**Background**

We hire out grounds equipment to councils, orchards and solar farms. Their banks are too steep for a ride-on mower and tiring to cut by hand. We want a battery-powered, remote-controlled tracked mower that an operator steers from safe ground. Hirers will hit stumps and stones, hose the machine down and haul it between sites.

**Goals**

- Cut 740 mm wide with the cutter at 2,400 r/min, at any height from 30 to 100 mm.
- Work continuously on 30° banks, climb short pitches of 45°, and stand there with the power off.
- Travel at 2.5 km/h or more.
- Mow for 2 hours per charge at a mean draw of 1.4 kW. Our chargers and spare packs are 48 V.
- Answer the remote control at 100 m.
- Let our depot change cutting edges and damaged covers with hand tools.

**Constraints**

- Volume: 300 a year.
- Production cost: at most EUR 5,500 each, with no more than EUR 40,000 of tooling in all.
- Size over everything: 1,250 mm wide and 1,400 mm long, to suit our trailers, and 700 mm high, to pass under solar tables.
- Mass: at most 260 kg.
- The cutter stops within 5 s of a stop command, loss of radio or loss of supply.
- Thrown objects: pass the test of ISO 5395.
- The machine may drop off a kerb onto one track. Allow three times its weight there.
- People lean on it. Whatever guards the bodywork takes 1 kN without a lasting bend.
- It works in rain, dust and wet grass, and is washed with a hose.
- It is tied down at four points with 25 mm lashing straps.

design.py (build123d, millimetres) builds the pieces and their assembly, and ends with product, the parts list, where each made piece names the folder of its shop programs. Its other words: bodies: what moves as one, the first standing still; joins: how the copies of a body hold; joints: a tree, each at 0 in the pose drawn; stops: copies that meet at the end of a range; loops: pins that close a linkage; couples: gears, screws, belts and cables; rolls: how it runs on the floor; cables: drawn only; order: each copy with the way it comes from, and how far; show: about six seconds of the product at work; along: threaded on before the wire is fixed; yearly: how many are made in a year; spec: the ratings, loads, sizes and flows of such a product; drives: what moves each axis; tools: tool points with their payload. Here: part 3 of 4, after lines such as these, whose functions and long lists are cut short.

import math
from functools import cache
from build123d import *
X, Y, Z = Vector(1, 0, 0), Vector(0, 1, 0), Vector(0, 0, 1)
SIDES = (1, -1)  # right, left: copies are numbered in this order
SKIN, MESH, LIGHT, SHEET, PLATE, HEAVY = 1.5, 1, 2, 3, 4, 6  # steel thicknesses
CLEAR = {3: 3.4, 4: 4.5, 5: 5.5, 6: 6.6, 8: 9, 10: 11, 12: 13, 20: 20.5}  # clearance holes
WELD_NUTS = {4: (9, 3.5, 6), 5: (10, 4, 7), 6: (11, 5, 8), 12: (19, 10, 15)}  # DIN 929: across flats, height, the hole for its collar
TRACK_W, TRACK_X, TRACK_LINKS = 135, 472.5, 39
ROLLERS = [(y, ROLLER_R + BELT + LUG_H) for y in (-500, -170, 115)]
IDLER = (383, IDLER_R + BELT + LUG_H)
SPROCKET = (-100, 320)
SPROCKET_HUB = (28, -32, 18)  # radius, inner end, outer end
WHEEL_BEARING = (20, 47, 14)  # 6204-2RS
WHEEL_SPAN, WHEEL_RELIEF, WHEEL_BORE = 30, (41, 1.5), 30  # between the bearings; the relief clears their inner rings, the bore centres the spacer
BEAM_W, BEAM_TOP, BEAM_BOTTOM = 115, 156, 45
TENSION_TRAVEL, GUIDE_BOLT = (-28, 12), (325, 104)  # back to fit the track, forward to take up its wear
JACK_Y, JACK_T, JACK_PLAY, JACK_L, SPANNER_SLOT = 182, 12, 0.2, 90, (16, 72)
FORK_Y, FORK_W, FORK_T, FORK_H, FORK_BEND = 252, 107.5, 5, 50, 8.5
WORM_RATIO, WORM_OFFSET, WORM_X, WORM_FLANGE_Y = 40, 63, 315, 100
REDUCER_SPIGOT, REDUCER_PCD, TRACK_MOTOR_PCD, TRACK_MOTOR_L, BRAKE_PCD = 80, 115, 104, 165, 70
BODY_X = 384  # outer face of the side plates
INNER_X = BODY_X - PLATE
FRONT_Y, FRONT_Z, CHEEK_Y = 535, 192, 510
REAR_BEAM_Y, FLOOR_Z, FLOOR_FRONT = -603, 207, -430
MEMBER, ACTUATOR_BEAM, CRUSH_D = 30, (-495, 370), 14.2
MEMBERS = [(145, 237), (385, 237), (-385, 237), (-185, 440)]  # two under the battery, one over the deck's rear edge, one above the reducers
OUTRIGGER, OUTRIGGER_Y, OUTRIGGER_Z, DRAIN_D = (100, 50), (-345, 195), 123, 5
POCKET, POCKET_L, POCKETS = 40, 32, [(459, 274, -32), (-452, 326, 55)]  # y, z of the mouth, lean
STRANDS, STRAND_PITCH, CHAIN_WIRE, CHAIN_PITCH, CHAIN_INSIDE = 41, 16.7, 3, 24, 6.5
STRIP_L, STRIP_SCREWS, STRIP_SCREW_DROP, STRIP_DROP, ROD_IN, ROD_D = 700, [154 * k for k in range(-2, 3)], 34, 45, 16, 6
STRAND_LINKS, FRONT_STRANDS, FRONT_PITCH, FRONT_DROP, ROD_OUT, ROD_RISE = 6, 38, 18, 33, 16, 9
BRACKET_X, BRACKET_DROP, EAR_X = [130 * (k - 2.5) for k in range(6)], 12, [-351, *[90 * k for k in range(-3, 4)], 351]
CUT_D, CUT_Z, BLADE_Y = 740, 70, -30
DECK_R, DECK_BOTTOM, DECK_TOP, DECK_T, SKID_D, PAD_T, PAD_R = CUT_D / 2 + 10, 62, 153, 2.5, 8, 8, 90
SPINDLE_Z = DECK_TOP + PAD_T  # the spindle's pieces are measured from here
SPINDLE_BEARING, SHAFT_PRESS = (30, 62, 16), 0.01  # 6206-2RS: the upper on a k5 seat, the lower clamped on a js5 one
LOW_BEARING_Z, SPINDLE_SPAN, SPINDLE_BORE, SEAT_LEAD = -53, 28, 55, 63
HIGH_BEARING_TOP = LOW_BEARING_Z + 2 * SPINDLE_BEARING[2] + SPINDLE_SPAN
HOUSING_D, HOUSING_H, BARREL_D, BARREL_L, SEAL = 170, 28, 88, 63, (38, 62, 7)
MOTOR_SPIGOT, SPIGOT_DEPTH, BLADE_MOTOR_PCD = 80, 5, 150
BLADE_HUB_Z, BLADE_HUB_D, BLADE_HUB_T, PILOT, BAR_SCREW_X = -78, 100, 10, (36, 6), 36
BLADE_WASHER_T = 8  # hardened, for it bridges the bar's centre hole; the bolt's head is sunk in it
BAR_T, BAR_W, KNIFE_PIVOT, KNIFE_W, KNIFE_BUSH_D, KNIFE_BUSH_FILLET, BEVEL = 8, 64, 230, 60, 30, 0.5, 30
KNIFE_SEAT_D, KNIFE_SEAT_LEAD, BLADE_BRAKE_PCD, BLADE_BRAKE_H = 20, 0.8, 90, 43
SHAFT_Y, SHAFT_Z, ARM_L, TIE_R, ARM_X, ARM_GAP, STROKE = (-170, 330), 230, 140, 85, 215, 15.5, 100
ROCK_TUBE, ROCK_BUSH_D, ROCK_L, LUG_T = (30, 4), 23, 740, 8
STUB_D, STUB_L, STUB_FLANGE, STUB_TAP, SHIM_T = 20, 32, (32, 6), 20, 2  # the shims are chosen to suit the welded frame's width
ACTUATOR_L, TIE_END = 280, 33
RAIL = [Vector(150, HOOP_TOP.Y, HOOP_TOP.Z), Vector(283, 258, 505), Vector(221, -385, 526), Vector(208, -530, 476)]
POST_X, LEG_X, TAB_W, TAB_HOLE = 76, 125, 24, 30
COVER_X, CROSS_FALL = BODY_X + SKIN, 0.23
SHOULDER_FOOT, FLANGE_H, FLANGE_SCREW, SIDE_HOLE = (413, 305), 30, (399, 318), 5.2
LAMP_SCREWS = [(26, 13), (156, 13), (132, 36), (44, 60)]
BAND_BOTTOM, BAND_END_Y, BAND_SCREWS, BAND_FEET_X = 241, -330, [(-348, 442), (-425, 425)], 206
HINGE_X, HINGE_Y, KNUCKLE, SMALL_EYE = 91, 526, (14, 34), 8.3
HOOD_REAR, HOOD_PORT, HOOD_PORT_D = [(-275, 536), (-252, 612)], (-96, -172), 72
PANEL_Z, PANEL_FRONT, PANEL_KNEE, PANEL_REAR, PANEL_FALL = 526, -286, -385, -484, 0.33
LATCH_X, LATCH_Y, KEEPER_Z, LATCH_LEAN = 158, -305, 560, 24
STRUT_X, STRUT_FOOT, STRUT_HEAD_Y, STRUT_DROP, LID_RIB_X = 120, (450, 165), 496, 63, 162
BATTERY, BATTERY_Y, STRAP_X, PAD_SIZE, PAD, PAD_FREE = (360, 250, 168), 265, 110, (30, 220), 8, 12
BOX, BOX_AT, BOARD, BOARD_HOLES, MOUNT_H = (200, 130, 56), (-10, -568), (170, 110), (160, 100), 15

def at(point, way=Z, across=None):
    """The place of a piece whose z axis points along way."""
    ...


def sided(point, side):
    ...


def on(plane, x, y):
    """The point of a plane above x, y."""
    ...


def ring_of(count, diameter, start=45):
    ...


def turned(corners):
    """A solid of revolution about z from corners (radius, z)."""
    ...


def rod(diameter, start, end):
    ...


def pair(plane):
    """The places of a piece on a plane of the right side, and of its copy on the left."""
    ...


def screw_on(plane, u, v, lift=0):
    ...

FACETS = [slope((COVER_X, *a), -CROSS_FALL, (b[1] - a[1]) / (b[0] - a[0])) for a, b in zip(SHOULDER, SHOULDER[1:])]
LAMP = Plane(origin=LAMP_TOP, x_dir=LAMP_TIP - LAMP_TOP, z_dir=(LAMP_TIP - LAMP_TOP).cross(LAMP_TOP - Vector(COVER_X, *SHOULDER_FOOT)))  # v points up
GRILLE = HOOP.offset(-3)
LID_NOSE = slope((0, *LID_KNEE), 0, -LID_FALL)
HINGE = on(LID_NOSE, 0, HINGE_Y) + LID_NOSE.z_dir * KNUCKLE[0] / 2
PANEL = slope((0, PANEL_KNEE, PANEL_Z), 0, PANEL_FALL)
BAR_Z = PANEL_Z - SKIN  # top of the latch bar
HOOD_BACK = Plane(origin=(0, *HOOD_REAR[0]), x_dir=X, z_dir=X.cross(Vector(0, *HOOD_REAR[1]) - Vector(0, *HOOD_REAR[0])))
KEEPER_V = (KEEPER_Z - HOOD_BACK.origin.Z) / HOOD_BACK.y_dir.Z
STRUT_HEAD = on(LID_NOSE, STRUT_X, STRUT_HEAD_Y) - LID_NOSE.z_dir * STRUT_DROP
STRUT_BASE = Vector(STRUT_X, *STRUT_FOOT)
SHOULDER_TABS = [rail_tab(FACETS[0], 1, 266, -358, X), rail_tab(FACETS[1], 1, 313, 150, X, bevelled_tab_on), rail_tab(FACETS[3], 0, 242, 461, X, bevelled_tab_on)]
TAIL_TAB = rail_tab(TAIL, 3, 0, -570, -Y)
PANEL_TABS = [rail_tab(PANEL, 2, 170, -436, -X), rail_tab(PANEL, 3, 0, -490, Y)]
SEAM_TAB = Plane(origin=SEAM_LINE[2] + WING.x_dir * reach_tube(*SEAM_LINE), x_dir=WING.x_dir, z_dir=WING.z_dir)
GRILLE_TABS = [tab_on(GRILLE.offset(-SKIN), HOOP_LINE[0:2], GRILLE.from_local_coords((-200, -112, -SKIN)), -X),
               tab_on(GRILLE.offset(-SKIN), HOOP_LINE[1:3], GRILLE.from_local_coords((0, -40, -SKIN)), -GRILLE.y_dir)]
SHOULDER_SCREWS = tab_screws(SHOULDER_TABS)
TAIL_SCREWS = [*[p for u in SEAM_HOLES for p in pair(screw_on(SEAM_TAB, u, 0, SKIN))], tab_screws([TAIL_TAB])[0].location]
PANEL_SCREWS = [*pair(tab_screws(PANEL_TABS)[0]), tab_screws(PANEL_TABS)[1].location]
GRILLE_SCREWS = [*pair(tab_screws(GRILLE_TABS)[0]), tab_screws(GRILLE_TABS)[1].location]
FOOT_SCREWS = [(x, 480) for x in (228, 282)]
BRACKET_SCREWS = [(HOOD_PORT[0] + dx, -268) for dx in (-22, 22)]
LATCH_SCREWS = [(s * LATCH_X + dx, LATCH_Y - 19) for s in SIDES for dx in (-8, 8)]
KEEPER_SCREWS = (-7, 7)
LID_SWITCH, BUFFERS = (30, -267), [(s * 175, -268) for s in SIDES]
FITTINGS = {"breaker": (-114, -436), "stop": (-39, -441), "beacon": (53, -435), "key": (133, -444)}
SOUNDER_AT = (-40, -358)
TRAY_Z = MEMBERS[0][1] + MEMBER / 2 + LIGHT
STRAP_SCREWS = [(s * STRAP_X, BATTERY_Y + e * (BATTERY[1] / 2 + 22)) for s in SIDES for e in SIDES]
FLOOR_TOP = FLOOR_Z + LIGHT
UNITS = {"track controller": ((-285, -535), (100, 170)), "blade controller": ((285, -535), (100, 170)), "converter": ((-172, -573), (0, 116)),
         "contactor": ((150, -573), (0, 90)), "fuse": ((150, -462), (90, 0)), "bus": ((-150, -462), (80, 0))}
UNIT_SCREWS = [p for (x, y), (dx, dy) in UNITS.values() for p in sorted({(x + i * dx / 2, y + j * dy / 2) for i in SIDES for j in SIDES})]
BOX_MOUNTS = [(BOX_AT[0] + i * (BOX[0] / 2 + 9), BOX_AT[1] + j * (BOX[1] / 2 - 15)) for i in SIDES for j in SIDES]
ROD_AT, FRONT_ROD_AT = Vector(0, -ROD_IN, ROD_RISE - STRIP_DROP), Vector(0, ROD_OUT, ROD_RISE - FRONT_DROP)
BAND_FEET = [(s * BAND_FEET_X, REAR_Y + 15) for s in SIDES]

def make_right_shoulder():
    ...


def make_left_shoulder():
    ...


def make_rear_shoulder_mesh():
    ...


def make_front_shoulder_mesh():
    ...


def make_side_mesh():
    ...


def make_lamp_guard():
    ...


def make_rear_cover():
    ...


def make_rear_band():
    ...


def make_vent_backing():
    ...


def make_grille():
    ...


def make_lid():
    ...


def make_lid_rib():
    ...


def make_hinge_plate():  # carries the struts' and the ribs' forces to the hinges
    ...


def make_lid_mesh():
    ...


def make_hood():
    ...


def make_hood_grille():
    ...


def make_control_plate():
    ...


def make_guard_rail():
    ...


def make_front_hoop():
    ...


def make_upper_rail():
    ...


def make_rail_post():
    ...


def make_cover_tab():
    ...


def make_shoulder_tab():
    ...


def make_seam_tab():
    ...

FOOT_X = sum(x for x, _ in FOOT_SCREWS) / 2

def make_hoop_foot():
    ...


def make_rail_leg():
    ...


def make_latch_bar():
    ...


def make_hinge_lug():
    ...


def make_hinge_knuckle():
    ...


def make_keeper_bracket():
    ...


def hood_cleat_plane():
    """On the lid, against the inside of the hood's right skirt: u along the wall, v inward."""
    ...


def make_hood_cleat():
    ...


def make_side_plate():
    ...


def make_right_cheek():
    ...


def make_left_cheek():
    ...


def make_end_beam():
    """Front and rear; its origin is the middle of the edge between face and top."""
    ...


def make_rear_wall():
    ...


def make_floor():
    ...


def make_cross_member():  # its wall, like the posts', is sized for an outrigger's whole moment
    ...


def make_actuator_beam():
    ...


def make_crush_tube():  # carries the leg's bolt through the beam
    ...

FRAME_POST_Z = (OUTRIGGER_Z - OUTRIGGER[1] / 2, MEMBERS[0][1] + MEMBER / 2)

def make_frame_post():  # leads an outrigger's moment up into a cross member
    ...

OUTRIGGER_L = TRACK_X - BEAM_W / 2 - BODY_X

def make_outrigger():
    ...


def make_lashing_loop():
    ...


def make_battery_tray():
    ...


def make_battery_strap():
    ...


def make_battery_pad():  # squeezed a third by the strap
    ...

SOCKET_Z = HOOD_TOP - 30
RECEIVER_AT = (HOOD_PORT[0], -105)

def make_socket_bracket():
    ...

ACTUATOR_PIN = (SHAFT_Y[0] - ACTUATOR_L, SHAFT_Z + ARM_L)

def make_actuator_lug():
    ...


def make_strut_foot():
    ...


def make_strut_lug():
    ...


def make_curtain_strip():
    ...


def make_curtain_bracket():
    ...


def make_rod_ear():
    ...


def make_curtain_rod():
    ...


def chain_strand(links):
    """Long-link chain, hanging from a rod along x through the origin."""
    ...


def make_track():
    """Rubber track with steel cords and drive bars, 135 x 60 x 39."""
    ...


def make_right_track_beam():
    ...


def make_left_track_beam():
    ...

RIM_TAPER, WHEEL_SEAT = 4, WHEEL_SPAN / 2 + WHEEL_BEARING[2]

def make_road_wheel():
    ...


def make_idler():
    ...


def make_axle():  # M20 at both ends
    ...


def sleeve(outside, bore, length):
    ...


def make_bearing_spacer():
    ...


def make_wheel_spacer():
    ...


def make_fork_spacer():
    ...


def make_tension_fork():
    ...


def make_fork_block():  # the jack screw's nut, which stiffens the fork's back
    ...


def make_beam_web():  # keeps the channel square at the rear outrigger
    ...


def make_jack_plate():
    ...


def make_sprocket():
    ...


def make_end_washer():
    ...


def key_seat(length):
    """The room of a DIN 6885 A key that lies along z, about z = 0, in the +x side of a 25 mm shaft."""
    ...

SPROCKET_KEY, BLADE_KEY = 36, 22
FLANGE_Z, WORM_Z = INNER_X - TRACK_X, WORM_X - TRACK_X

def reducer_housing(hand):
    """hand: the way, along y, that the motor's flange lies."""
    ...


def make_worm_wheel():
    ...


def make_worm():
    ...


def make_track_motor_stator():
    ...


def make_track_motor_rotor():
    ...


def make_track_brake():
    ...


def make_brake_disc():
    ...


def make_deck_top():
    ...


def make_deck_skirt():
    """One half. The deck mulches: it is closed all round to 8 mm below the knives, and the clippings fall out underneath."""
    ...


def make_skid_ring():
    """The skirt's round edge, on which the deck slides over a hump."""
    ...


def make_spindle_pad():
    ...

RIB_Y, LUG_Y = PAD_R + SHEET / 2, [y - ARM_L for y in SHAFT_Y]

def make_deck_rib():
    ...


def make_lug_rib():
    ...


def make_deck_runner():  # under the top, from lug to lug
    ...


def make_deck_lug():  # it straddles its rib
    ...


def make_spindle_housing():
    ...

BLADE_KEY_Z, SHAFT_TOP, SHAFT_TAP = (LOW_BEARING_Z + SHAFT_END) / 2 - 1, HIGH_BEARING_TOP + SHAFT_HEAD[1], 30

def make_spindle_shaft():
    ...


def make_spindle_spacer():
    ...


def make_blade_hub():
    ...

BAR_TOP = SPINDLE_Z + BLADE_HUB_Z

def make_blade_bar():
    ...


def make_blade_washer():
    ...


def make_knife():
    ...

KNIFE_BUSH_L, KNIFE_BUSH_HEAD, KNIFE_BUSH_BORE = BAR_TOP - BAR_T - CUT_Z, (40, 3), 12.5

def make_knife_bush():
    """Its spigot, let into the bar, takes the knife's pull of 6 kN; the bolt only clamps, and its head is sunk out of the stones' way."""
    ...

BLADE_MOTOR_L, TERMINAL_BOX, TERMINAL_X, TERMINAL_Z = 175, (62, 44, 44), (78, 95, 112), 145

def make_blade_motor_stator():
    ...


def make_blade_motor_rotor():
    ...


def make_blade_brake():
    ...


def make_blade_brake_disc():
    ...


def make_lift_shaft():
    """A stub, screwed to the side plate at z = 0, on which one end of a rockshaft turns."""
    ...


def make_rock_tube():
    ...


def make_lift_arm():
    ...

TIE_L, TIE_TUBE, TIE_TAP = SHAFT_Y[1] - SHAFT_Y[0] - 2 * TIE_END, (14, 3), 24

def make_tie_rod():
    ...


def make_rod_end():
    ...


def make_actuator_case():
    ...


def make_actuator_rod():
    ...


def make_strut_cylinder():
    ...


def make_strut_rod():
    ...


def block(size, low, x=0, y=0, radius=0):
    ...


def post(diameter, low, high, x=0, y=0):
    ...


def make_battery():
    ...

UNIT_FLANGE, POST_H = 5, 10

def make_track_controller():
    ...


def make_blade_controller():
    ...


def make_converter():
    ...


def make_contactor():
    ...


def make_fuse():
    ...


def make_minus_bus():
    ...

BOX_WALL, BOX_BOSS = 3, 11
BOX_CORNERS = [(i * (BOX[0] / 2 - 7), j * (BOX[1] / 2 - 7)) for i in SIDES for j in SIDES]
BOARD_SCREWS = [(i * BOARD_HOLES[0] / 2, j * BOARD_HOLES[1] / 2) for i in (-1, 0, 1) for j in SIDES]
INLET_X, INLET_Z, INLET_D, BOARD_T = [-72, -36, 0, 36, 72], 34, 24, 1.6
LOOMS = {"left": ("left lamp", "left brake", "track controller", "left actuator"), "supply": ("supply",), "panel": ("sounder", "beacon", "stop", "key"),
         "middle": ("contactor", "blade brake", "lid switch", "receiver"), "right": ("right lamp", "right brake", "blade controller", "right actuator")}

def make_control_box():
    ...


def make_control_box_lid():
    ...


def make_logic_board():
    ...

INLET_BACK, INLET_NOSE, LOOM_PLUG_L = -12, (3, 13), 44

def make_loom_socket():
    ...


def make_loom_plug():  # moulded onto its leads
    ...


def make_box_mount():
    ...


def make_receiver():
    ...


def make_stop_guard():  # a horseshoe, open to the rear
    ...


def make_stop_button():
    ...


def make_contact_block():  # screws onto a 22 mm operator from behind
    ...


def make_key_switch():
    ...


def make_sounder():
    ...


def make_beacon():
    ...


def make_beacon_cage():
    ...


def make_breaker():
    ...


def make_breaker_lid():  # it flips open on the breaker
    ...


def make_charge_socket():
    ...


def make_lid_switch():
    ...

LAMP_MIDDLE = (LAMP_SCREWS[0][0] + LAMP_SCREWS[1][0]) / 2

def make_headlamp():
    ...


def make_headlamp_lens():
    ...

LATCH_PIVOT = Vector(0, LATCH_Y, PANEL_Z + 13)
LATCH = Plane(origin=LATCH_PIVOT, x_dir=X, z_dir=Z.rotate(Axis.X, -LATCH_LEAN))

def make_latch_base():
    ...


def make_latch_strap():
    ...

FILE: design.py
def make_latch_keeper():
    with BuildPart() as keeper:
        add([shape.moved(LATCH.location) for shape in (block((30, 48, 2.5), 53, 0, 10), block((30, 2.5, 5), 53, 0, -12.75))])
        split(bisect_by=HOOD_BACK, keep=Keep.TOP)
        add(block((30, 32, 2), 0, 0, KEEPER_V + 8, 3).moved(HOOD_BACK.location))
        add(block((10, 24, 20), 48, 0, -6).moved(LATCH.location), mode=Mode.SUBTRACT)
        with Locations(*[screw_on(HOOD_BACK, dx, KEEPER_V).location for dx in KEEPER_SCREWS]):
            Hole(CLEAR[4] / 2, 2)
    return keeper.part


CLIP_EYE = 11


def make_cable_clip():  # the cable runs along y
    with BuildPart() as clip:
        add([block((20, 20, 3), 0, radius=3), block((8, 5, 3), 3), rod(16, (0, -2.5, CLIP_EYE), (0, 2.5, CLIP_EYE))])
        add(rod(13, (0, -3, CLIP_EYE), (0, 3, CLIP_EYE)), mode=Mode.SUBTRACT)
    return clip.part


def make_buffer():
    with BuildPart() as buffer:
        Cone(8, 6, 11, align=(Align.CENTER, Align.CENTER, Align.MIN))
    return buffer.part


# ---------------------------------------------------------------- standard parts

ACROSS_FLATS = {4: 7, 5: 8, 6: 10, 8: 13, 10: 16, 12: 18, 20: 30}
PITCH = {3: 0.5, 4: 0.7, 5: 0.8, 6: 1, 8: 1.25, 10: 1.5, 12: 1.75, 20: 2.5}


def hexagon(flats, low, high, bore=0):
    with BuildPart() as part:
        with BuildSketch(Plane.XY.offset(low)):
            RegularPolygon(flats / 2, 6, major_radius=False)
            if bore:
                Circle(bore / 2, mode=Mode.SUBTRACT)
        extrude(amount=high - low)
    return part.part


def screw(d, length, head, socket=0):
    with BuildPart() as part:
        add([*head, post(d, -length, 0)])
        if socket:
            top = part.part.bounding_box().max.Z
            add(hexagon(socket, top * 0.45, top), mode=Mode.SUBTRACT)
    return part.part


def hex_bolt(d, length):  # ISO 4017
    return screw(d, length, [hexagon(ACROSS_FLATS[d], 0, {8: 5.3, 10: 6.4, 12: 7.5}[d])])


def flange_bolt(length):  # DIN 6921 M6
    return screw(6, length, [turned([(0, 0), (7, 0), (7, 1), (5, 2), (0, 2)]), hexagon(10, 1, 6.4)])


def cap_screw(d, length):  # ISO 4762
    return screw(d, length, [post({3: 5.5, 4: 7, 5: 8.5, 6: 10, 8: 13}[d], 0, d)], {3: 2.5, 4: 3, 5: 4, 6: 5, 8: 6}[d])


SUNK_HEAD, KNIFE_WASHER = 26.9, (30, 13, 6)  # ISO 10642 M12; DIN 7349, which bridges the seat of the knife's bush


def make_knife_bolt():
    with BuildPart() as bolt:
        add([turned([(0, 0), (SUNK_HEAD / 2, 0), (6, 6 - SUNK_HEAD / 2), (0, 6 - SUNK_HEAD / 2)]), post(12, -40, 0)])
        add(hexagon(8, -4.3, 0), mode=Mode.SUBTRACT)
    return bolt.part


def button_screw(d, length):  # ISO 7380
    r, h = 0.95 * d, 0.55 * d
    return screw(d, length, [turned([(0, 0), (r, 0), (r, 0.15 * h), (0.8 * r, 0.65 * h), (0.42 * r, h), (0, h)])], {4: 2.5, 5: 3}[d])


def lock_nut(d):  # ISO 7040
    low, high = {4: (3.2, 5), 6: (5.2, 7), 8: (6.8, 9.2), 20: (18, 24)}[d]
    flats = ACROSS_FLATS[d]
    with BuildPart() as nut:
        add([hexagon(flats, 0, low, d), turned([(d / 2, low), (0.47 * flats, low), (0.4 * flats, high), (d / 2, high)])])
    return nut.part


def weld_nut(d):
    flats, height, hole = WELD_NUTS[d]
    with BuildPart() as nut:
        add([hexagon(flats, 0, height, d), sleeve(hole - 0.2, d, d / 8).moved(Pos(0, 0, -d / 8))])
    return nut.part


KNIFE_NUT_H = 13.3


def make_knife_nut():  # ISO 7042
    flats, low = ACROSS_FLATS[12], 10
    with BuildPart() as nut:
        add([hexagon(flats, 0, low, 12), turned([(6, low), (0.48 * flats, low), (0.42 * flats, KNIFE_NUT_H), (6, KNIFE_NUT_H)])])
    return nut.part


def clevis_pin(d, grip):
    """ISO 2341 pin with a groove for a DIN 6799 clip; grip lies between head and clip."""
    groove, clip = E_CLIPS[d][0] / 2, E_CLIPS[d][2] + 0.05
    return turned([(0, 3), (d / 2 + 3, 3), (d / 2 + 3, 0), (d / 2, 0), (d / 2, -grip), (groove, -grip), (groove, -grip - clip), (d / 2, -grip - clip), (d / 2, -grip - 3.5), (d / 2 - 1, -grip - 4.5), (0, -grip - 4.5)])


E_CLIPS = {8: (6, 12, 0.7), 10: (8, 16, 1), 12: (9, 18.5, 1.1)}  # by pin: groove, outside, thickness


def e_clip(d):
    groove, outside, t = E_CLIPS[d]
    with BuildPart() as clip:
        add(sleeve(outside, groove, t))
        add(block((outside, 0.84 * groove, t), 0, outside / 2), mode=Mode.SUBTRACT)
    return clip.part


def race(bore, outside, width, play):
    """Where a ball bearing's inner ring ends, with the groove for its balls."""
    r = bore / 2 + 0.16 * (outside - bore) + play
    return [(r, 0.25 * width + play), (r - 1.5, 0.4 * width + play), (r - 1.5, 0.6 * width - play), (r, 0.75 * width - play)]


def inner_ring(bore, outside, width):
    groove = race(bore, outside, width, 0)
    return turned([(bore / 2, 0), (groove[0][0], 0), *groove, (groove[0][0], width), (bore / 2, width)])


def outer_ring(bore, outside, width):
    balls, seal = race(bore, outside, width, 0.03), outside / 2 - 0.16 * (outside - bore)
    return turned([(balls[0][0], 0.3), (seal, 0.3), (seal, 0), (outside / 2, 0), (outside / 2, width), (seal, width), (seal, width - 0.3), (balls[0][0], width - 0.3), *balls[::-1]])


def flanged_bush(bore, outside, length, flange, t):
    return turned([(bore / 2, t), (flange / 2, t), (flange / 2, 0), (outside / 2, 0), (outside / 2, -length), (bore / 2, -length)])


STANDOFF_H = BAND_BOTTOM - FLOOR_TOP


def make_standoff():
    with BuildPart() as standoff:
        add([hexagon(10, 0, STANDOFF_H), post(6, -8, 0)])
        add(post(6, STANDOFF_H - 14, STANDOFF_H), mode=Mode.SUBTRACT)
    return standoff.part


# ---------------------------------------------------------------- places


def handed(plane):
    """Places, right and left, for a piece that is symmetric across its own x."""
    return [plane.location, at(sided(plane.origin, -1), sided(plane.z_dir, -1), -sided(plane.x_dir, -1))]


def turned_over(plane, t):
    """Places for a flat piece that lies from z = 0 to t: the left one shows its other face."""
    return [plane.location, at(sided(plane.origin + plane.z_dir * t, -1), -sided(plane.z_dir, -1), sided(plane.x_dir, -1))]


def up(z):
    return Pos(0, 0, z)


FLIP = Rot(180, 0, 0)
END_BEAMS = [Pos(0, FRONT_Y, FRONT_Z), Location((0, REAR_BEAM_Y, FLOOR_Z), (0, 0, 180))]
RODS = [beam * Pos(rod_at) for beam, rod_at in zip(END_BEAMS, (FRONT_ROD_AT, ROD_AT))]
strands_on = lambda place, count, pitch: [place * Pos(pitch * (k - (count - 1) / 2)) for k in range(count)]
axle_at = lambda s, place: at((s * TRACK_X, *place), X * s, Z)
ROAD_WHEELS = [axle_at(s, p) for s in SIDES for p in ROLLERS]
IDLERS, DRIVES = ([axle_at(s, p) for s in SIDES] for p in (IDLER, SPROCKET))
WHEELS = ROAD_WHEELS + IDLERS
AXLE_FACES = [w * f * up(BEAM_W / 2) for w in WHEELS for f in (Pos(), FLIP)]
GUIDES = [axle_at(s, GUIDE_BOLT) for s in SIDES]
JACKS = [at((s * TRACK_X, JACK_Y, IDLER[1]), Y, X) for s in SIDES]
MOTORS = [at((s * WORM_X, SPROCKET[0] + WORM_FLANGE_Y, SPROCKET[1] + WORM_OFFSET), Y, Z) for s in SIDES]
DECK, SPINDLE = Pos(0, BLADE_Y, 0), Pos(0, BLADE_Y, SPINDLE_Z)
BAR, BLADE_MOTOR_TOP = Pos(0, BLADE_Y, BAR_TOP), SPINDLE * up(HOUSING_H + BLADE_MOTOR_L)
KNIVES = [DECK * Rot(0, 0, a) * Pos(KNIFE_PIVOT, 0, CUT_Z) for a in (0, 180)]
STUBS = [at((s * INNER_X, y, SHAFT_Z), X * s) for y in SHAFT_Y for s in SIDES]
ARM_FACE = ARM_GAP / 2 + PLATE
PIN_GRIP, HINGE_GRIP, STRUT_GRIP = 2 * ARM_FACE + 0.3, KNUCKLE[1] + 1 + 2 * PLATE + 0.3, 14.7
fork_pin = lambda s, y, z: at((s * (ARM_X + ARM_FACE), y, z), X * s, -Z)
DECK_PINS = [fork_pin(s, y - ARM_L, SHAFT_Z) for y in SHAFT_Y for s in SIDES]
LINK_PINS = [fork_pin(s, *p) for p in (*[(y, SHAFT_Z + TIE_R) for y in SHAFT_Y], (SHAFT_Y[0], ACTUATOR_PIN[1]), ACTUATOR_PIN) for s in SIDES]
HINGE_PINS = [at(HINGE + X * s * (HINGE_X - HINGE_GRIP / 2 + 0.15), -X * s, -Y) for s in SIDES]
STRUT_PINS = [at(sided(p + X * (5.2 + PLATE - STRUT_GRIP), s), -X * s, -Y) for p in (STRUT_BASE, STRUT_HEAD) for s in SIDES]
ROD_ENDS = [at((s * ARM_X, y, SHAFT_Z + TIE_R), Y * e, X) for s in SIDES for y, e in zip(SHAFT_Y, SIDES)]
ACTUATORS = [at((s * ARM_X, *ACTUATOR_PIN), Y, X) for s in SIDES]
STRUTS = [at(sided(STRUT_BASE, s), STRUT_HEAD - STRUT_BASE, X) for s in SIDES]
STRUT_LUG_OFF = X * (5.2 + PLATE / 2)
PHASE_X = (74, 95, 116)
CLIPS = {**{("top", x): Pos(x, MEMBERS[3][0], MEMBERS[3][1] + MEMBER / 2) for x in (40, *PHASE_X, 145, -120, 315, -315, 358, -358)},
         **{("rear", x): Location((x, MEMBERS[2][0], MEMBERS[2][1] + MEMBER / 2), (0, 0, turn)) for x, turn in ((325, 0), (-325, 0), (-110, -90), (110, -90))},
         **{(s, y): at((s * INNER_X, y, z), -X * s, Z * s) for y, z in ((20, 442), (130, 440), (300, 354)) for s in SIDES}}
GUARD_TABS = [*[p for t in (SHOULDER_TABS[0], PANEL_TABS[0], GRILLE_TABS[0]) for p in pair(t)], *[t.location for t in (TAIL_TAB, PANEL_TABS[1], GRILLE_TABS[1])]]
BEVELLED_TABS = [*pair(SHOULDER_TABS[1]), *[p * up(-HEAVY) * FLIP for p in pair(SHOULDER_TABS[2])]]
LAMPS = handed(screw_on(LAMP, LAMP_MIDDLE, 0, -SKIN))
LAMP_FIXINGS = [p for u, v in LAMP_SCREWS for p in pair(screw_on(LAMP, u, -v))]
ON_PANEL = {name: at(on(PANEL, *p), PANEL.z_dir, X) for name, p in FITTINGS.items()}
ON_PANEL["sounder"] = Pos(*SOUNDER_AT, PANEL_Z)
ON_FLOOR = {name: Pos(*middle, FLOOR_TOP) for name, (middle, _) in UNITS.items()}
CONTROL_BOX = Pos(*BOX_AT, FLOOR_TOP + MOUNT_H)
INLETS = {name: CONTROL_BOX * at((x, BOX[1] / 2, INLET_Z), Y, Z) for name, x in zip(LOOMS, INLET_X)}
LOOM_INLETS = [place for name, place in INLETS.items() if name != "supply"]
loop_at = lambda s, y, z, lean: at((s * (BODY_X + POCKET / 2), y, z), Z.rotate(Axis.X, lean), X) * up(-POCKET_L / 2) * Rot(0, 90, 0)

if __name__ == "__main__":

    def many(part, places):
        return [place * part for place in places]

    def sides(x, y=0, z=0):
        return [Pos(s * x, y, z) for s in SIDES]

    assembly = Compound(children=[
        *many(make_side_plate(), sides(BODY_X - PLATE / 2)),  # Side plate
        *many(make_end_beam(), END_BEAMS),  # End beam
        *many(make_cross_member(), [Pos(0, *p) for p in MEMBERS]),  # Cross member
        Pos(0, *ACTUATOR_BEAM) * make_actuator_beam(),  # Actuator beam-1

        *many(make_crush_tube(), sides(LEG_X, ACTUATOR_BEAM[0], ACTUATOR_BEAM[1] - MEMBER / 2)),  # Crush tube
        *many(make_frame_post(), [p * Rot(0, 90, 0) for k in (2, 0) for p in sides(INNER_X - MEMBER / 2, MEMBERS[k][0] + MEMBER, sum(FRAME_POST_Z) / 2)]),  # Frame post
        Pos() * make_floor(),  # Floor-1
        Pos() * make_rear_wall(),  # Rear wall-1
        Pos() * make_right_cheek(),  # Right cheek-1
        Pos() * make_left_cheek(),  # Left cheek-1
        *many(make_outrigger(), [p for y in OUTRIGGER_Y for p in sides(BODY_X + OUTRIGGER_L / 2, y, OUTRIGGER_Z)]),  # Outrigger
        *many(make_lashing_loop(), [loop_at(s, *p) for p in POCKETS for s in SIDES]),  # Lashing loop
        Pos(TRACK_X) * make_right_track_beam(),  # Right track beam-1
        Pos(-TRACK_X) * make_left_track_beam(),  # Left track beam-1
        *many(make_jack_plate(), JACKS),  # Jack plate
        *many(make_beam_web(), sides(TRACK_X, OUTRIGGER_Y[0])),  # Beam web
        Pos() * make_battery_tray(),  # Battery tray-1
        *many(weld_nut(4), [END_BEAMS[1] * at((x, -SHEET, -STRIP_SCREW_DROP), -Y, X) for x in STRIP_SCREWS]),  # Beam nut
        *many(weld_nut(5), [Pos(*p, FLOOR_Z) * FLIP for p in (*UNIT_SCREWS, *BOX_MOUNTS)]),  # Floor nut
        *many(weld_nut(6), [*[Pos(*p, TRAY_Z - LIGHT) * FLIP for p in STRAP_SCREWS], *[Pos(*p, FLOOR_Z) * FLIP for p in BAND_FEET]]),  # Tray nut
        *many(make_cable_clip(), CLIPS.values()),  # Cable clip
        *many(make_actuator_lug(), [at((s * ARM_X + e * (ARM_FACE - PLATE / 2), *ACTUATOR_PIN), X, -Z) for s in SIDES for e in SIDES]),  # Actuator lug
        *many(make_strut_foot(), [at(sided(STRUT_BASE + STRUT_LUG_OFF, s), X, -Z) for s in SIDES]),  # Strut foot
        *many(make_track(), sides(TRACK_X)),  # Track
        *many(make_road_wheel(), ROAD_WHEELS),  # Road wheel
        *many(make_idler(), IDLERS),  # Idler
        *many(inner_ring(*WHEEL_BEARING), [w * up(z) for w in WHEELS for z in (-WHEEL_SEAT, WHEEL_SPAN / 2)]),  # Wheel bearing inner
        *many(outer_ring(*WHEEL_BEARING), [w * up(z) for w in WHEELS for z in (-WHEEL_SEAT, WHEEL_SPAN / 2)]),  # Wheel bearing outer
        *many(make_bearing_spacer(), [w * up(-WHEEL_SPAN / 2) for w in WHEELS]),  # Bearing spacer
        *many(make_wheel_spacer(), [w * f * up(WHEEL_SEAT) for w in ROAD_WHEELS for f in (Pos(), FLIP)]),  # Wheel spacer
        *many(make_fork_spacer(), [w * f * up(WHEEL_SEAT) for w in IDLERS for f in (Pos(), FLIP)]),  # Fork spacer
        *many(make_axle(), WHEELS),  # Axle
        *many(sleeve(37, 21, 3), AXLE_FACES),  # Axle washer
        *many(lock_nut(20), [p * up(3) for p in AXLE_FACES]),  # Axle nut
        *many(make_tension_fork(), sides(TRACK_X)),  # Tension fork
        *many(make_fork_block(), [p * up(FORK_Y - JACK_T - JACK_Y) for p in JACKS]),  # Fork block
        *many(sleeve(24, 13, 2.5), [p * up(BEAM_W / 2) for p in GUIDES]),  # Guide washer
        *many(hex_bolt(12, 20), [p * up(BEAM_W / 2 + 2.5) for p in GUIDES]),  # Guide bolt, thread lock
        *many(weld_nut(12), [p * up(FORK_W / 2 - FORK_T) * FLIP for p in GUIDES]),  # Guide nut
        *many(hex_bolt(12, JACK_L), [p * up(-JACK_PLAY) * FLIP for p in JACKS]),  # Jack screw, locking patch
        *many(hexagon(18, 0, 6, 12), [p * up(z) for p in JACKS for z in (JACK_T, JACK_T + 6)]),  # Jack nut
        *many(make_sprocket(), DRIVES),  # Sprocket
        *many(key_seat(SPROCKET_KEY), [p * up(-8) for p in DRIVES]),  # Sprocket key
        *many(make_end_washer(), [p * up(SPROCKET_HUB[2]) for p in DRIVES]),  # End washer
        *many(hex_bolt(8, 25), [p * up(SPROCKET_HUB[2] + HEAVY) for p in DRIVES]),  # Sprocket screw, thread lock
        DRIVES[0] * reducer_housing(-1),  # Right reducer housing-1
        DRIVES[1] * reducer_housing(1),  # Left reducer housing-1
        *many(make_worm_wheel(), DRIVES),  # Worm wheel
        *many(make_worm(), MOTORS),  # Worm
        *many(make_track_motor_stator(), MOTORS),  # Track motor stator
        *many(make_track_motor_rotor(), MOTORS),  # Track motor rotor
        *many(make_track_brake(), [p * up(TRACK_MOTOR_L) for p in MOTORS]),  # Track brake
        *many(make_brake_disc(), [p * up(TRACK_MOTOR_L) for p in MOTORS]),  # Brake disc
        *many(cap_screw(6, 20), [p * Pos(*h, 10) for p in MOTORS for h in ring_of(4, TRACK_MOTOR_PCD)]),  # Track motor screw
        *many(cap_screw(4, 45), [p * Pos(*h, TRACK_MOTOR_L + 36) for p in MOTORS for h in ring_of(3, BRAKE_PCD, 0)]),  # Brake screw
        *many(hex_bolt(10, 20), [p * Pos(*h, FLANGE_Z + PLATE) for p in DRIVES for h in ring_of(4, REDUCER_PCD)]),  # Reducer screw, thread lock
        DECK * make_deck_top(),  # Deck top-1
        *many(make_deck_skirt(), [DECK, DECK * Rot(0, 0, 180)]),  # Deck skirt
        DECK * make_skid_ring(),  # Skid ring-1
        SPINDLE * make_spindle_pad(),  # Spindle pad-1
        *many(make_deck_rib(), [Pos(0, BLADE_Y + s * RIB_Y, DECK_TOP) for s in SIDES]),  # Deck rib
        *many(make_lug_rib(), [Pos(0, y, DECK_TOP) for y in LUG_Y]),  # Lug rib
        *many(make_deck_runner(), [at((s * ARM_X, BLADE_Y, DECK_TOP - DECK_T), -Z, Y) for s in SIDES]),  # Deck runner
        *many(make_deck_lug(), [at((s * ARM_X, y, SHAFT_Z), X, Y) for y in LUG_Y for s in SIDES]),  # Deck lug
        *many(flanged_bush(12.05, 16.04, LUG_T / 2, 22, 3), [p * up(-ARM_FACE) * f * up(LUG_T / 2) for p in DECK_PINS for f in (Pos(), FLIP)]),  # Lug bush
        SPINDLE * make_spindle_housing(),  # Spindle housing-1
        SPINDLE * make_spindle_shaft(),  # Spindle shaft-1
        *many(inner_ring(*SPINDLE_BEARING), [SPINDLE * up(z) for z in (LOW_BEARING_Z, HIGH_BEARING_TOP - SPINDLE_BEARING[2])]),  # Spindle bearing inner
        *many(outer_ring(*SPINDLE_BEARING), [SPINDLE * up(z) for z in (LOW_BEARING_Z, HIGH_BEARING_TOP - SPINDLE_BEARING[2])]),  # Spindle bearing outer
        SPINDLE * up(LOW_BEARING_Z + SPINDLE_BEARING[2]) * make_spindle_spacer(),  # Spindle spacer-1
        SPINDLE * up(LOW_BEARING_Z - SEAL[2] - 0.8) * sleeve(SEAL[1] + 0.2, SEAL[0], SEAL[2]),  # Spindle seal-1
        SPINDLE * up(BLADE_KEY_Z) * key_seat(BLADE_KEY),  # Blade key-1
        SPINDLE * make_blade_hub(),  # Blade hub-1
        BAR * make_blade_bar(),  # Blade bar-1
        BAR * up(-BAR_T - BLADE_WASHER_T) * make_blade_washer(),  # Blade washer-1
        BAR * up(-BAR_T - BLADE_WASHER_T) * FLIP * make_knife_bolt(),  # Blade bolt, thread lock-1
        *many(hex_bolt(10, 20), [BAR * Pos(0, s * BAR_SCREW_X, -BAR_T) * FLIP for s in SIDES]),  # Bar screw, thread lock
        *many(make_knife(), KNIVES),  # Knife
        *many(make_knife_bush(), KNIVES),  # Knife bush
        *many(make_knife_bolt(), [p * up(-KNIFE_BUSH_HEAD[1]) * FLIP for p in KNIVES]),  # Knife bolt
        *many(sleeve(*KNIFE_WASHER), [p * up(KNIFE_BUSH_L + BAR_T) for p in KNIVES]),  # Knife washer
        *many(make_knife_nut(), [p * up(KNIFE_BUSH_L + BAR_T + KNIFE_WASHER[2]) for p in KNIVES]),  # Knife nut
        SPINDLE * up(HOUSING_H) * make_blade_motor_stator(),  # Blade motor stator-1
        SPINDLE * up(HOUSING_H) * make_blade_motor_rotor(),  # Blade motor rotor-1
        *many(cap_screw(8, 50), [SPINDLE * Pos(*h, HOUSING_H + 12) for h in ring_of(4, BLADE_MOTOR_PCD)]),  # Blade motor screw
        BLADE_MOTOR_TOP * make_blade_brake(),  # Blade brake-1
        BLADE_MOTOR_TOP * make_blade_brake_disc(),  # Blade brake disc-1
        *many(cap_screw(5, 55), [BLADE_MOTOR_TOP * Pos(*h, BLADE_BRAKE_H) for h in ring_of(3, BLADE_BRAKE_PCD, 0)]),  # Blade brake screw
        *many(make_lift_shaft(), STUBS),  # Lift shaft
        *many(sleeve(28, STUB_D + 0.1, SHIM_T), [p * up(-STUB_FLANGE[1] - SHIM_T) for p in STUBS]),  # Shaft shim
        *many(hex_bolt(10, 20), [p * up(PLATE) for p in STUBS]),  # Shaft screw, thread lock
        *many(make_rock_tube(), [at((0, y, SHAFT_Z), X) for y in SHAFT_Y]),  # Rockshaft tube
        *many(flanged_bush(20.1, ROCK_BUSH_D + 0.04, 20, 30, 1.5), [at((s * ROCK_L / 2, y, SHAFT_Z), X * s) for y in SHAFT_Y for s in SIDES]),  # Rockshaft bush
        *many(make_lift_arm(), [Pos(s * (ARM_X + e * (ARM_FACE - PLATE / 2)), y, SHAFT_Z) for y in SHAFT_Y for s in SIDES for e in (-1, 1)]),  # Lift arm
        *many(make_tie_rod(), [at((s * ARM_X, sum(SHAFT_Y) / 2, SHAFT_Z + TIE_R), Y) for s in SIDES]),  # Tie rod
        *many(make_rod_end(), ROD_ENDS),  # Rod end
        *many(hexagon(16, 0, 5, 10), [p * up(TIE_END - 5) for p in ROD_ENDS]),  # Rod end nut
        *many(make_actuator_case(), ACTUATORS),  # Lift actuator
        *many(make_actuator_rod(), ACTUATORS),  # Actuator rod
        *many(clevis_pin(12, PIN_GRIP), DECK_PINS),  # Deck pin
        *many(e_clip(12), [p * up(-PIN_GRIP - E_CLIPS[12][2]) for p in DECK_PINS]),  # Deck pin clip
        *many(clevis_pin(10, PIN_GRIP), LINK_PINS),  # Link pin
        *many(e_clip(10), [p * up(-PIN_GRIP - E_CLIPS[10][2]) for p in LINK_PINS]),  # Link pin clip
        Pos() * make_guard_rail(),  # Guard rail-1
        Pos() * make_front_hoop(),  # Front hoop-1
        Pos() * make_upper_rail(),  # Upper rail-1
        *many(make_rail_post(), sides(POST_X, RAIL[3].Y, RAIL[3].Z)),  # Rail post
        *many(make_hoop_foot(), sides(FOOT_X)),  # Hoop foot
        *many(make_rail_leg(), sides(LEG_X)),  # Rail leg
        Pos() * make_latch_bar(),  # Latch bar-1
        *many(make_cover_tab(), GUARD_TABS),  # Cover tab
        *many(make_shoulder_tab(), BEVELLED_TABS),  # Shoulder tab
        *many(make_seam_tab(), turned_over(SEAM_TAB, -HEAVY)),  # Seam tab
        *many(make_hinge_lug(), [Pos(s * HINGE_X + e * (KNUCKLE[1] + 1 + PLATE) / 2) for s in SIDES for e in SIDES]),  # Hinge lug
        *many(hex_bolt(8, 20), [p for x, y in FOOT_SCREWS for p in sides(x, y, FRONT_Z + PLATE)]),  # Foot bolt
        *many(hex_bolt(8, 50), sides(LEG_X, ACTUATOR_BEAM[0], ACTUATOR_BEAM[1] + MEMBER / 2 + HEAVY)),  # Leg bolt
        *many(lock_nut(8), [p * FLIP for x, y, z in (*[(*f, FRONT_Z - SHEET) for f in FOOT_SCREWS], (LEG_X, ACTUATOR_BEAM[0], ACTUATOR_BEAM[1] - MEMBER / 2)) for p in sides(x, y, z)]),  # Guard nut
        Pos() * make_right_shoulder(),  # Right shoulder-1
        Pos() * make_left_shoulder(),  # Left shoulder-1
        *many(make_rear_shoulder_mesh(), turned_over(FACETS[1].offset(-SKIN), -MESH)),  # Rear shoulder mesh
        *many(make_front_shoulder_mesh(), turned_over(FACETS[2].offset(-SKIN), -MESH)),  # Front shoulder mesh
        *many(make_side_mesh(), turned_over(Plane.YZ.offset(BODY_X), -MESH)),  # Side mesh
        *many(make_lamp_guard(), turned_over(LAMP, SKIN)),  # Lamp guard
        *many(make_headlamp(), LAMPS),  # Headlamp
        *many(make_headlamp_lens(), LAMPS),  # Headlamp lens
        *many(button_screw(4, 12), [p * up(SKIN) for p in LAMP_FIXINGS]),  # Lamp screw
        *many(lock_nut(4), [p * FLIP * up(SKIN + 3 * (k < 4)) for k, p in enumerate(LAMP_FIXINGS)]),  # Lamp nut
        Pos() * make_rear_cover(),  # Rear cover-1
        Pos() * make_rear_band(),  # Rear band-1
        Pos() * make_vent_backing(),  # Vent backing-1
        *many(make_standoff(), [Pos(*p, FLOOR_TOP) for p in BAND_FEET]),  # Standoff
        GRILLE.location * make_grille(),  # Grille-1
        Pos() * make_control_plate(),  # Control plate-1
        *many(flange_bolt(10), [*[p for s in SHOULDER_SCREWS for p in pair(s)], *TAIL_SCREWS, *PANEL_SCREWS, *GRILLE_SCREWS, *[Pos(*p, BAND_BOTTOM + MESH) for p in BAND_FEET],
                                *[Pos(*p, TRAY_Z + LIGHT) for p in STRAP_SCREWS], *[Pos(*p, BAR_Z + LIGHT) for p in BRACKET_SCREWS]]),  # Cover screw
        *many(button_screw(4, 6), [at((s * COVER_X, *p), X * s) for p in (*BAND_SCREWS, FLANGE_SCREW) for s in SIDES]),  # Side screw, thread lock
        END_BEAMS[0] * make_curtain_bracket(),  # Curtain bracket-1
        *many(make_rod_ear(), [END_BEAMS[0] * Pos(x) for x in EAR_X]),  # Rod ear
        *many(button_screw(5, 8), [END_BEAMS[0] * at((x, LIGHT, -BRACKET_DROP), Y) for x in BRACKET_X]),  # Bracket screw, thread lock
        END_BEAMS[1] * make_curtain_strip(),  # Curtain strip-1
        *many(make_curtain_rod(), [p * at((0, 0, 0), X) for p in RODS]),  # Curtain rod
        *many(lock_nut(6), [p * at(X * s * (STRIP_L / 2 + LIGHT), X * s, Y) for p in RODS for s in SIDES]),  # Rod nut
        *many(chain_strand(STRAND_LINKS), [*strands_on(RODS[0], FRONT_STRANDS, FRONT_PITCH), *strands_on(RODS[1], STRANDS, STRAND_PITCH)]),  # Chain strand
        *many(button_screw(4, 10), [END_BEAMS[1] * at((x, LIGHT, -STRIP_SCREW_DROP), Y) for x in STRIP_SCREWS]),  # Strip screw, thread lock
        Pos() * make_lid(),  # Lid-1
        Pos() * make_lid_mesh(),  # Lid mesh-1
        *many(make_hinge_knuckle(), [at(HINGE + X * s * HINGE_X, X) for s in SIDES]),  # Hinge knuckle
        *many(make_keeper_bracket(), sides(LATCH_X)),  # Keeper bracket
        *many(make_hood_cleat(), handed(hood_cleat_plane()[0])),  # Hood cleat
        *many(make_lid_rib(), sides(LID_RIB_X)),  # Lid rib
        Pos() * make_hinge_plate(),  # Hinge plate-1
        *many(make_strut_lug(), [at(sided(STRUT_HEAD + STRUT_LUG_OFF, s), X, X.cross(LID_NOSE.z_dir)) for s in SIDES]),  # Strut lug
        Pos() * make_hood(),  # Hood-1
        Pos() * make_hood_grille(),  # Hood grille-1
        *many(make_latch_keeper(), sides(LATCH_X)),  # Latch keeper
        *many(button_screw(4, 10), [screw_on(HOOD_BACK, s * LATCH_X + dx, KEEPER_V, 2).location for s in SIDES for dx in KEEPER_SCREWS]),  # Keeper screw, locking patch
        *many(make_latch_base(), sides(LATCH_X, LATCH_PIVOT.Y, LATCH_PIVOT.Z)),  # Latch base
        *many(make_latch_strap(), [p * LATCH.location for p in sides(LATCH_X)]),  # Latch strap
        *many(button_screw(5, 10), [Pos(*p, PANEL_Z + 2) for p in LATCH_SCREWS]),  # Latch screw, thread lock
        *many(make_buffer(), [Pos(*p, BAR_Z) for p in BUFFERS]),  # Lid buffer
        *many(clevis_pin(8, HINGE_GRIP), HINGE_PINS),  # Hinge pin
        *many(clevis_pin(8, STRUT_GRIP), STRUT_PINS),  # Strut pin
        *many(e_clip(8), [p * up(-grip - E_CLIPS[8][2]) for pins, grip in ((HINGE_PINS, HINGE_GRIP), (STRUT_PINS, STRUT_GRIP)) for p in pins]),  # Small pin clip
        *many(make_strut_rod(), STRUTS),  # Gas strut rod
        *many(make_strut_cylinder(), STRUTS),  # Gas strut cylinder
        Pos(0, BATTERY_Y, TRAY_Z) * make_battery(),  # Battery-1
        *many(make_battery_strap(), sides(STRAP_X, BATTERY_Y, TRAY_Z)),  # Battery strap
        *many(make_battery_pad(), sides(STRAP_X, BATTERY_Y, TRAY_Z + BATTERY[2] + PAD - PAD_FREE)),  # Battery pad
        ON_FLOOR["track controller"] * make_track_controller(),  # Track controller-1
        ON_FLOOR["blade controller"] * make_blade_controller(),  # Blade controller-1
        ON_FLOOR["converter"] * make_converter(),  # Converter-1
        ON_FLOOR["contactor"] * make_contactor(),  # Contactor-1
        ON_FLOOR["fuse"] * make_fuse(),  # Main fuse-1
        ON_FLOOR["bus"] * make_minus_bus(),  # Minus bus-1
        *many(button_screw(5, 12), [Pos(*p, FLOOR_TOP + UNIT_FLANGE) for p in UNIT_SCREWS]),  # Unit screw, thread lock
        *many(button_screw(5, 8), [Pos(*p, FLOOR_TOP + MOUNT_H + BOX_WALL) for p in BOX_MOUNTS]),  # Mount screw, thread lock
        *many(make_box_mount(), [Pos(*p, FLOOR_TOP) for p in BOX_MOUNTS]),  # Box mount
        CONTROL_BOX * make_control_box(),  # Control box-1
        CONTROL_BOX * up(BOX[2]) * make_control_box_lid(),  # Control box lid-1
        *many(button_screw(4, 10), [CONTROL_BOX * Pos(*p, BOX[2] + BOX_WALL) for p in BOX_CORNERS]),  # Box screw
        CONTROL_BOX * up(BOX_BOSS) * make_logic_board(),  # Logic board-1
        *many(cap_screw(3, 6), [CONTROL_BOX * Pos(*p, BOX_BOSS + BOARD_T) for p in BOARD_SCREWS]),  # Board screw
        *many(make_loom_socket(), LOOM_INLETS),  # Loom socket
        INLETS["supply"] * make_loom_socket(),  # Supply socket-1
        *many(hexagon(29, 0, 5, INLET_D), [p * up(-BOX_WALL - 5) for p in INLETS.values()]),  # Box socket nut
        *many(make_loom_plug(), LOOM_INLETS),  # Loom plug
        INLETS["supply"] * make_loom_plug(),  # Supply plug-1
        Pos() * make_socket_bracket(),  # Socket bracket-1
        Pos(*HOOD_PORT, SOCKET_Z) * make_charge_socket(),  # Charge socket-1
        Pos(*HOOD_PORT, SOCKET_Z - LIGHT - 6) * hexagon(34, 0, 6, 28),  # Socket nut-1
        Pos(*RECEIVER_AT, SOCKET_Z) * make_receiver(),  # Radio receiver-1
        *many(button_screw(4, 12), [Pos(RECEIVER_AT[0] + s * 26, RECEIVER_AT[1], SOCKET_Z + 3) for s in SIDES]),  # Receiver screw
        *many(lock_nut(4), [Pos(RECEIVER_AT[0] + s * 26, RECEIVER_AT[1], SOCKET_Z - LIGHT) * FLIP for s in SIDES]),  # Receiver nut
        Pos(*LID_SWITCH, BAR_Z) * make_lid_switch(),  # Lid switch-1
        *many(hexagon(17, 0, 4, 12), [Pos(*LID_SWITCH, z) for z in (BAR_Z, BAR_Z - HEAVY - 4)]),  # Switch nut
        ON_PANEL["stop"] * make_stop_guard(),  # Stop guard-1
        ON_PANEL["stop"] * make_stop_button(),  # Stop button-1
        ON_PANEL["key"] * make_key_switch(),  # Power switch-1
        ON_PANEL["sounder"] * make_sounder(),  # Sounder-1
        *many(make_contact_block(), [ON_PANEL[name] * up(-SKIN) for name in ("stop", "key", "sounder")]),  # Contact block
        ON_PANEL["beacon"] * make_beacon(),  # Beacon-1
        ON_PANEL["beacon"] * make_beacon_cage(),  # Beacon cage-1
        ON_PANEL["beacon"] * up(-SKIN - 6) * hexagon(26, 0, 6, 20),  # Beacon nut-1
        ON_PANEL["breaker"] * make_breaker(),  # Breaker-1
        ON_PANEL["breaker"] * make_breaker_lid(),  # Breaker lid-1
        *many(button_screw(4, 8), [ON_PANEL["breaker"] * Pos(0, s * 33, -SKIN) * FLIP for s in SIDES]),  # Breaker screw
    ])


# ---------------------------------------------------------------- the product

BLACK, GREY, WHITE, BLUE, ZINC = "#141416 paint", "#4b5058 paint", "#eeeeea paint", "#1fb0dc paint", "zinc steel"
S235, S355, DC01 = "mild steel S235", "structural steel S355", "steel DC01"
REDUCER = "worm reducer size 63, 40:1, with sealed output bearings"
TRACK_MOTOR = "brushless motor 48 V 1000 W 3000 rpm 3.2 N m IP65 with Hall encoder and thermistor"
BRAKE = "spring-applied brake 12 V 11 W 4 N m IP65"
BLADE_MOTOR = "brushless motor 48 V 3500 W 2400 rpm 14 N m IP65 with Hall encoder and thermistor"
BLADE_BRAKE = "spring-applied brake 12 V 25 W 8 N m, 7.5 kJ a stop, IP65"
ACTUATOR = "linear actuator 12 V 36 W 1500 N, push only (its rod lifts off the nut), stroke 100, IP66, self-locking, with limit switches, overload cut-out and potentiometer"
GAS_STRUT = "gas spring 8/18, 150 N"
HEADLAMP, BEACON, BREAKER, DRAW_LATCH = "LED headlamp 12 V 10 W IP67", "LED beacon 12 V 4 W with wire guard", "DC circuit breaker 48 V 200 A with sealed lid", "rubber T-handle draw latch, 80 N"


def made(finish, material, *names, **more):
    return {name: {"folder": name.lower().replace(" ", "_"), "material": material, "finish": finish, **more} for name in names}


def bought(name, finish, material, grams, *threads, **more):
    return {"bought": name, "finish": finish, "material": material, "grams": grams, **({"threads": list(threads)} if threads else {}), **more}


def thread(d, start, end, male=False, pitch=None):
    start, end = ([0, 0, p] if isinstance(p, (int, float)) else list(p) for p in (start, end))
    return {"male": male, "d": d, "pitch": pitch or PITCH[d], "from": start, "to": end}


def tapped(d, points, top, bottom):
    return [thread(d, (*p, top), (*p, bottom)) for p in points]


def reducer_threads(hand):
    return [*tapped(10, ring_of(4, REDUCER_PCD), FLANGE_Z, FLANGE_Z - 18),
            *[thread(6, *[(WORM_OFFSET + u, hand * y, WORM_Z + v) for y in (WORM_FLANGE_Y, WORM_FLANGE_Y - 12)]) for u, v in ring_of(4, TRACK_MOTOR_PCD)]]


PANEL_THREAD = thread(22, 0, -14, True, 1.5)
INLET_THREADS = [thread(INLET_D, 0, INLET_BACK, True, 1.5), thread(INLET_D, *INLET_NOSE, True, 1.5)]
INLET_WAYS = {"Loom": "keyed for its 8, 10, 12 or 14 ways of 10 A", "Supply": "keyed, 2 ways of 40 A"}

STANDARD = {
    "Axle washer": "ISO7089 M20", "Axle nut": "ISO7040 M20", "Guide washer": "ISO7089 M12", "Guide bolt, thread lock": "ISO4017 M12x20",
    "Jack screw, locking patch": f"ISO4017 M12x{JACK_L}", "Jack nut": "ISO4035 M12", "Sprocket screw, thread lock": "ISO4017 M8x25", "Track motor screw": "ISO4762 M6x20", "Brake screw": "ISO4762 M4x45", "Reducer screw, thread lock": "ISO4017 M10x20",
    "Blade bolt, thread lock": "ISO10642 M12x40", "Bar screw, thread lock": "ISO4017 M10x20", "Knife bolt": "ISO10642 M12x40", "Blade brake screw": "ISO4762 M5x55", "Blade motor screw": "ISO4762 M8x50", "Shaft screw, thread lock": "ISO4017 M10x20",
    "Rod end nut": "ISO4035 M10", "Deck pin clip": "DIN6799 9", "Link pin clip": "DIN6799 8", "Small pin clip": "DIN6799 6", "Foot bolt": "ISO4017 M8x20", "Leg bolt": "ISO4017 M8x50", "Guard nut": "ISO7040 M8",
    "Lamp screw": "ISO7380 M4x12", "Lamp nut": "ISO10511 M4", "Side screw, thread lock": "ISO7380 M4x6", "Rod nut": "ISO7040 M6", "Strip screw, thread lock": "ISO7380 M4x10", "Keeper screw, locking patch": "ISO7380 M4x10", "Latch screw, thread lock": "ISO7380 M5x10",
    "Unit screw, thread lock": "ISO7380 M5x12", "Mount screw, thread lock": "ISO7380 M5x8", "Box screw": "ISO7380 M4x10", "Board screw": "ISO4762 M3x6", "Receiver screw": "ISO7380 M4x12", "Receiver nut": "ISO10511 M4", "Breaker screw": "ISO7380 M4x8"}

PIECES = {
    **made(BLACK, S235, "End beam", "Actuator beam", "Crush tube", "Beam web", "Floor", "Rear wall", "Right cheek", "Left cheek", "Outrigger", "Lashing loop", "Right track beam", "Left track beam", "Jack plate", "Battery tray", "Actuator lug", "Strut foot",
           "Deck top", "Deck skirt", "Skid ring", "Spindle pad", "Deck rib", "Lug rib", "Deck runner", "Deck lug", "Rockshaft tube", "Lift arm", "Curtain strip", "Curtain bracket", "Rod ear", "Battery strap", "Socket bracket"),
    **made(BLUE, S235, "Guard rail", "Front hoop", "Upper rail", "Rail post", "Hoop foot", "Rail leg", "Latch bar", "Cover tab", "Shoulder tab", "Hinge lug"), **made(BLUE, S355, "Seam tab"),
    **made(GREY, DC01, "Right shoulder", "Left shoulder", "Lamp guard", "Rear cover", "Control plate", "Lid", "Lid mesh", "Hood cleat"),
    **made(GREY, S235, "Hinge knuckle", "Strut lug", "Keeper bracket", "Lid rib"), **made(GREY, S355, "Hinge plate"),
    **made(BLUE, DC01, "Rear shoulder mesh", "Front shoulder mesh", "Side mesh", "Vent backing"),
    **made(WHITE, DC01, "Rear band"), **made(BLACK, DC01, "Grille"),
    **made("#f0f0ec plastic", "ASA", "Hood"), **made("#1fb0dc plastic", "ASA", "Hood grille"),
    **made(BLACK, "cast iron", "Road wheel", "Idler"), **made(BLACK, "ductile iron", "Sprocket"),
    **made(ZINC, S235, "Bearing spacer", "Wheel spacer", "Fork spacer", "Spindle spacer", "Curtain rod"), **made(ZINC, S355, "End washer"),
    **made(ZINC, S235, "Tension fork"), **made(ZINC, S235, "Fork block", threads=[thread(12, 0, JACK_T)]),
    **made(ZINC, S235, "Tie rod", threads=[thread(10, s * TIE_L / 2, s * (TIE_L / 2 - TIE_TAP)) for s in SIDES]),
    **made(ZINC, "steel C45", "Axle", "Lift shaft", "Blade hub"), **made("blackened steel", "steel C45", "Knife bush", "Spindle shaft"),
    **made(BLACK, S355, "Side plate", "Cross member", "Frame post", "Blade bar"),
    **made("blackened steel", "alloy steel 42CrMo4", "Knife"),
    **made("blackened steel", "alloy steel 42CrMo4", "Blade washer"),
    **made("aluminium", "aluminium 6061-T6", "Spindle housing"), **made("black foam", "foam", "Battery pad"), **made("green", "FR4", "Logic board"),
    **{name: {"bought": size, **({"finish": ZINC} if size.startswith("ISO7380") else {})} for name, size in STANDARD.items()},
    "Bracket screw, thread lock": {"bought": "ISO7380 M5x8", "finish": "blackened steel"},
    "Track": bought("rubber track belt 135 x 60 x 39 with steel cords", "#232325 rubber", "rubber NR", 11000),
    "Chain strand": bought("welded long-link chain 3 mm, six links", ZINC, "steel", 4 * STRAND_LINKS),
    "Knife washer": bought("heavy washer DIN 7349 for M12, 13 x 30 x 6", ZINC, "steel", 27),
    "Knife nut": bought("all-metal lock nut ISO 7042 M12 class 10, for a 10.9 bolt", ZINC, "steel", 18, thread(12, 0, KNIFE_NUT_H)),
    "Shaft shim": bought("shim rings DIN 988 20 x 28, a pack of 0 to 4 mm", "steel", "stainless steel 304", 5),
    "Wheel bearing inner": bought("ball bearing 6204-2RS", "steel", "bearing steel 100Cr6", 38),
    "Wheel bearing outer": bought("ball bearing 6204-2RS", "steel", "bearing steel 100Cr6", 68),
    "Spindle bearing inner": bought("ball bearing 6206-2RS", "steel", "bearing steel 100Cr6", 70),
    "Spindle bearing outer": bought("ball bearing 6206-2RS", "steel", "bearing steel 100Cr6", 130),
    "Spindle seal": bought("double-lip shaft seal 38 x 62 x 7", "black rubber", "rubber NBR", 20),
    "Sprocket key": bought(f"parallel key DIN 6885 A 8 x 7 x {SPROCKET_KEY}", "steel", "steel C45", 15),
    "Blade key": bought(f"parallel key DIN 6885 A 8 x 7 x {BLADE_KEY}", "steel", "steel C45", 9),
    "Right reducer housing": bought(REDUCER, "#9aa0a6 paint", "aluminium A380", 3400, *reducer_threads(-1)),
    "Left reducer housing": bought(REDUCER, "#9aa0a6 paint", "aluminium A380", 3400, *reducer_threads(1)),
    "Worm wheel": bought(REDUCER, "steel", "steel C45", 2200, thread(8, SPROCKET_HUB[2] - 2, SPROCKET_HUB[2] - 24)),
    "Worm": bought(REDUCER, "steel", "case-hardening steel 16MnCr5", 700),
    "Track motor stator": bought(TRACK_MOTOR, "#202124 paint", "aluminium", 2900, *tapped(4, ring_of(3, BRAKE_PCD, 0), TRACK_MOTOR_L, TRACK_MOTOR_L - 12)),
    "Track motor rotor": bought(TRACK_MOTOR, "steel", "steel", 1400),
    "Track brake": bought(BRAKE, ZINC, "steel", 750), "Brake disc": bought(BRAKE, "steel", "steel", 100),
    "Blade motor stator": bought(BLADE_MOTOR, "#202124 paint", "aluminium", 6000, *tapped(5, ring_of(3, BLADE_BRAKE_PCD, 0), BLADE_MOTOR_L, BLADE_MOTOR_L - 15)),
    "Blade motor rotor": bought(BLADE_MOTOR, "steel", "steel", 3200),
    "Blade brake": bought(BLADE_BRAKE, ZINC, "steel", 1300), "Blade brake disc": bought(BLADE_BRAKE, "steel", "steel", 150),
    "Lift actuator": bought(ACTUATOR, "aluminium", "aluminium", 950), "Actuator rod": bought(ACTUATOR, "stainless steel", "stainless steel 304", 250),
    "Lug bush": bought("flanged plain bush 12 x 16, flange 22 x 3", "bronze", "sintered bronze", 9),
    "Rockshaft bush": bought("flanged plain bush 20 x 23 x 21.5", "bronze", "sintered bronze", 18),
    "Rod end": bought("male rod end SA10, M10", ZINC, "steel", 56, thread(10, 19, 48, True)),
    "Deck pin": bought("grooved clevis pin 12 x 28", ZINC, "steel", 30), "Link pin": bought("grooved clevis pin 10 x 28", ZINC, "steel", 21),
    "Hinge pin": bought("grooved clevis pin 8 x 48", ZINC, "steel", 22), "Strut pin": bought("grooved clevis pin 8 x 19", ZINC, "steel", 11),
    "Cover screw": bought("serrated flange bolt DIN 6921 M6 x 10", ZINC, "steel", 7, thread(6, 0, -10, True)),
    **{name: bought(f"hexagon weld nut DIN 929 M{d}", BLACK, S235, grams, thread(d, 0, WELD_NUTS[d][1])) for name, d, grams in (("Beam nut", 4, 1.1), ("Floor nut", 5, 1.7), ("Tray nut", 6, 2.5))},
    "Guide nut": bought("hexagon weld nut DIN 929 M12", ZINC, S235, 14, thread(12, 0, WELD_NUTS[12][1])),
    "Cable clip": bought("bonded cable clip with tie, 13 mm", "black plastic", "PA6", 2),
    "Standoff": bought("hexagon standoff M6 x 32", ZINC, "steel", 18, thread(6, 0, -8, True), thread(6, STANDOFF_H, STANDOFF_H - 14)),
    "Headlamp": bought(HEADLAMP, "black paint", "aluminium A380", 130), "Headlamp lens": bought(HEADLAMP, "#f4f6f8 plastic", "PC", 10),
    "Latch base": bought(DRAW_LATCH, ZINC, "steel", 35), "Latch strap": bought(DRAW_LATCH, "black rubber", "rubber EPDM", 35),
    "Latch keeper": bought("fork keeper for a draw latch", "blackened steel", "steel", 25),
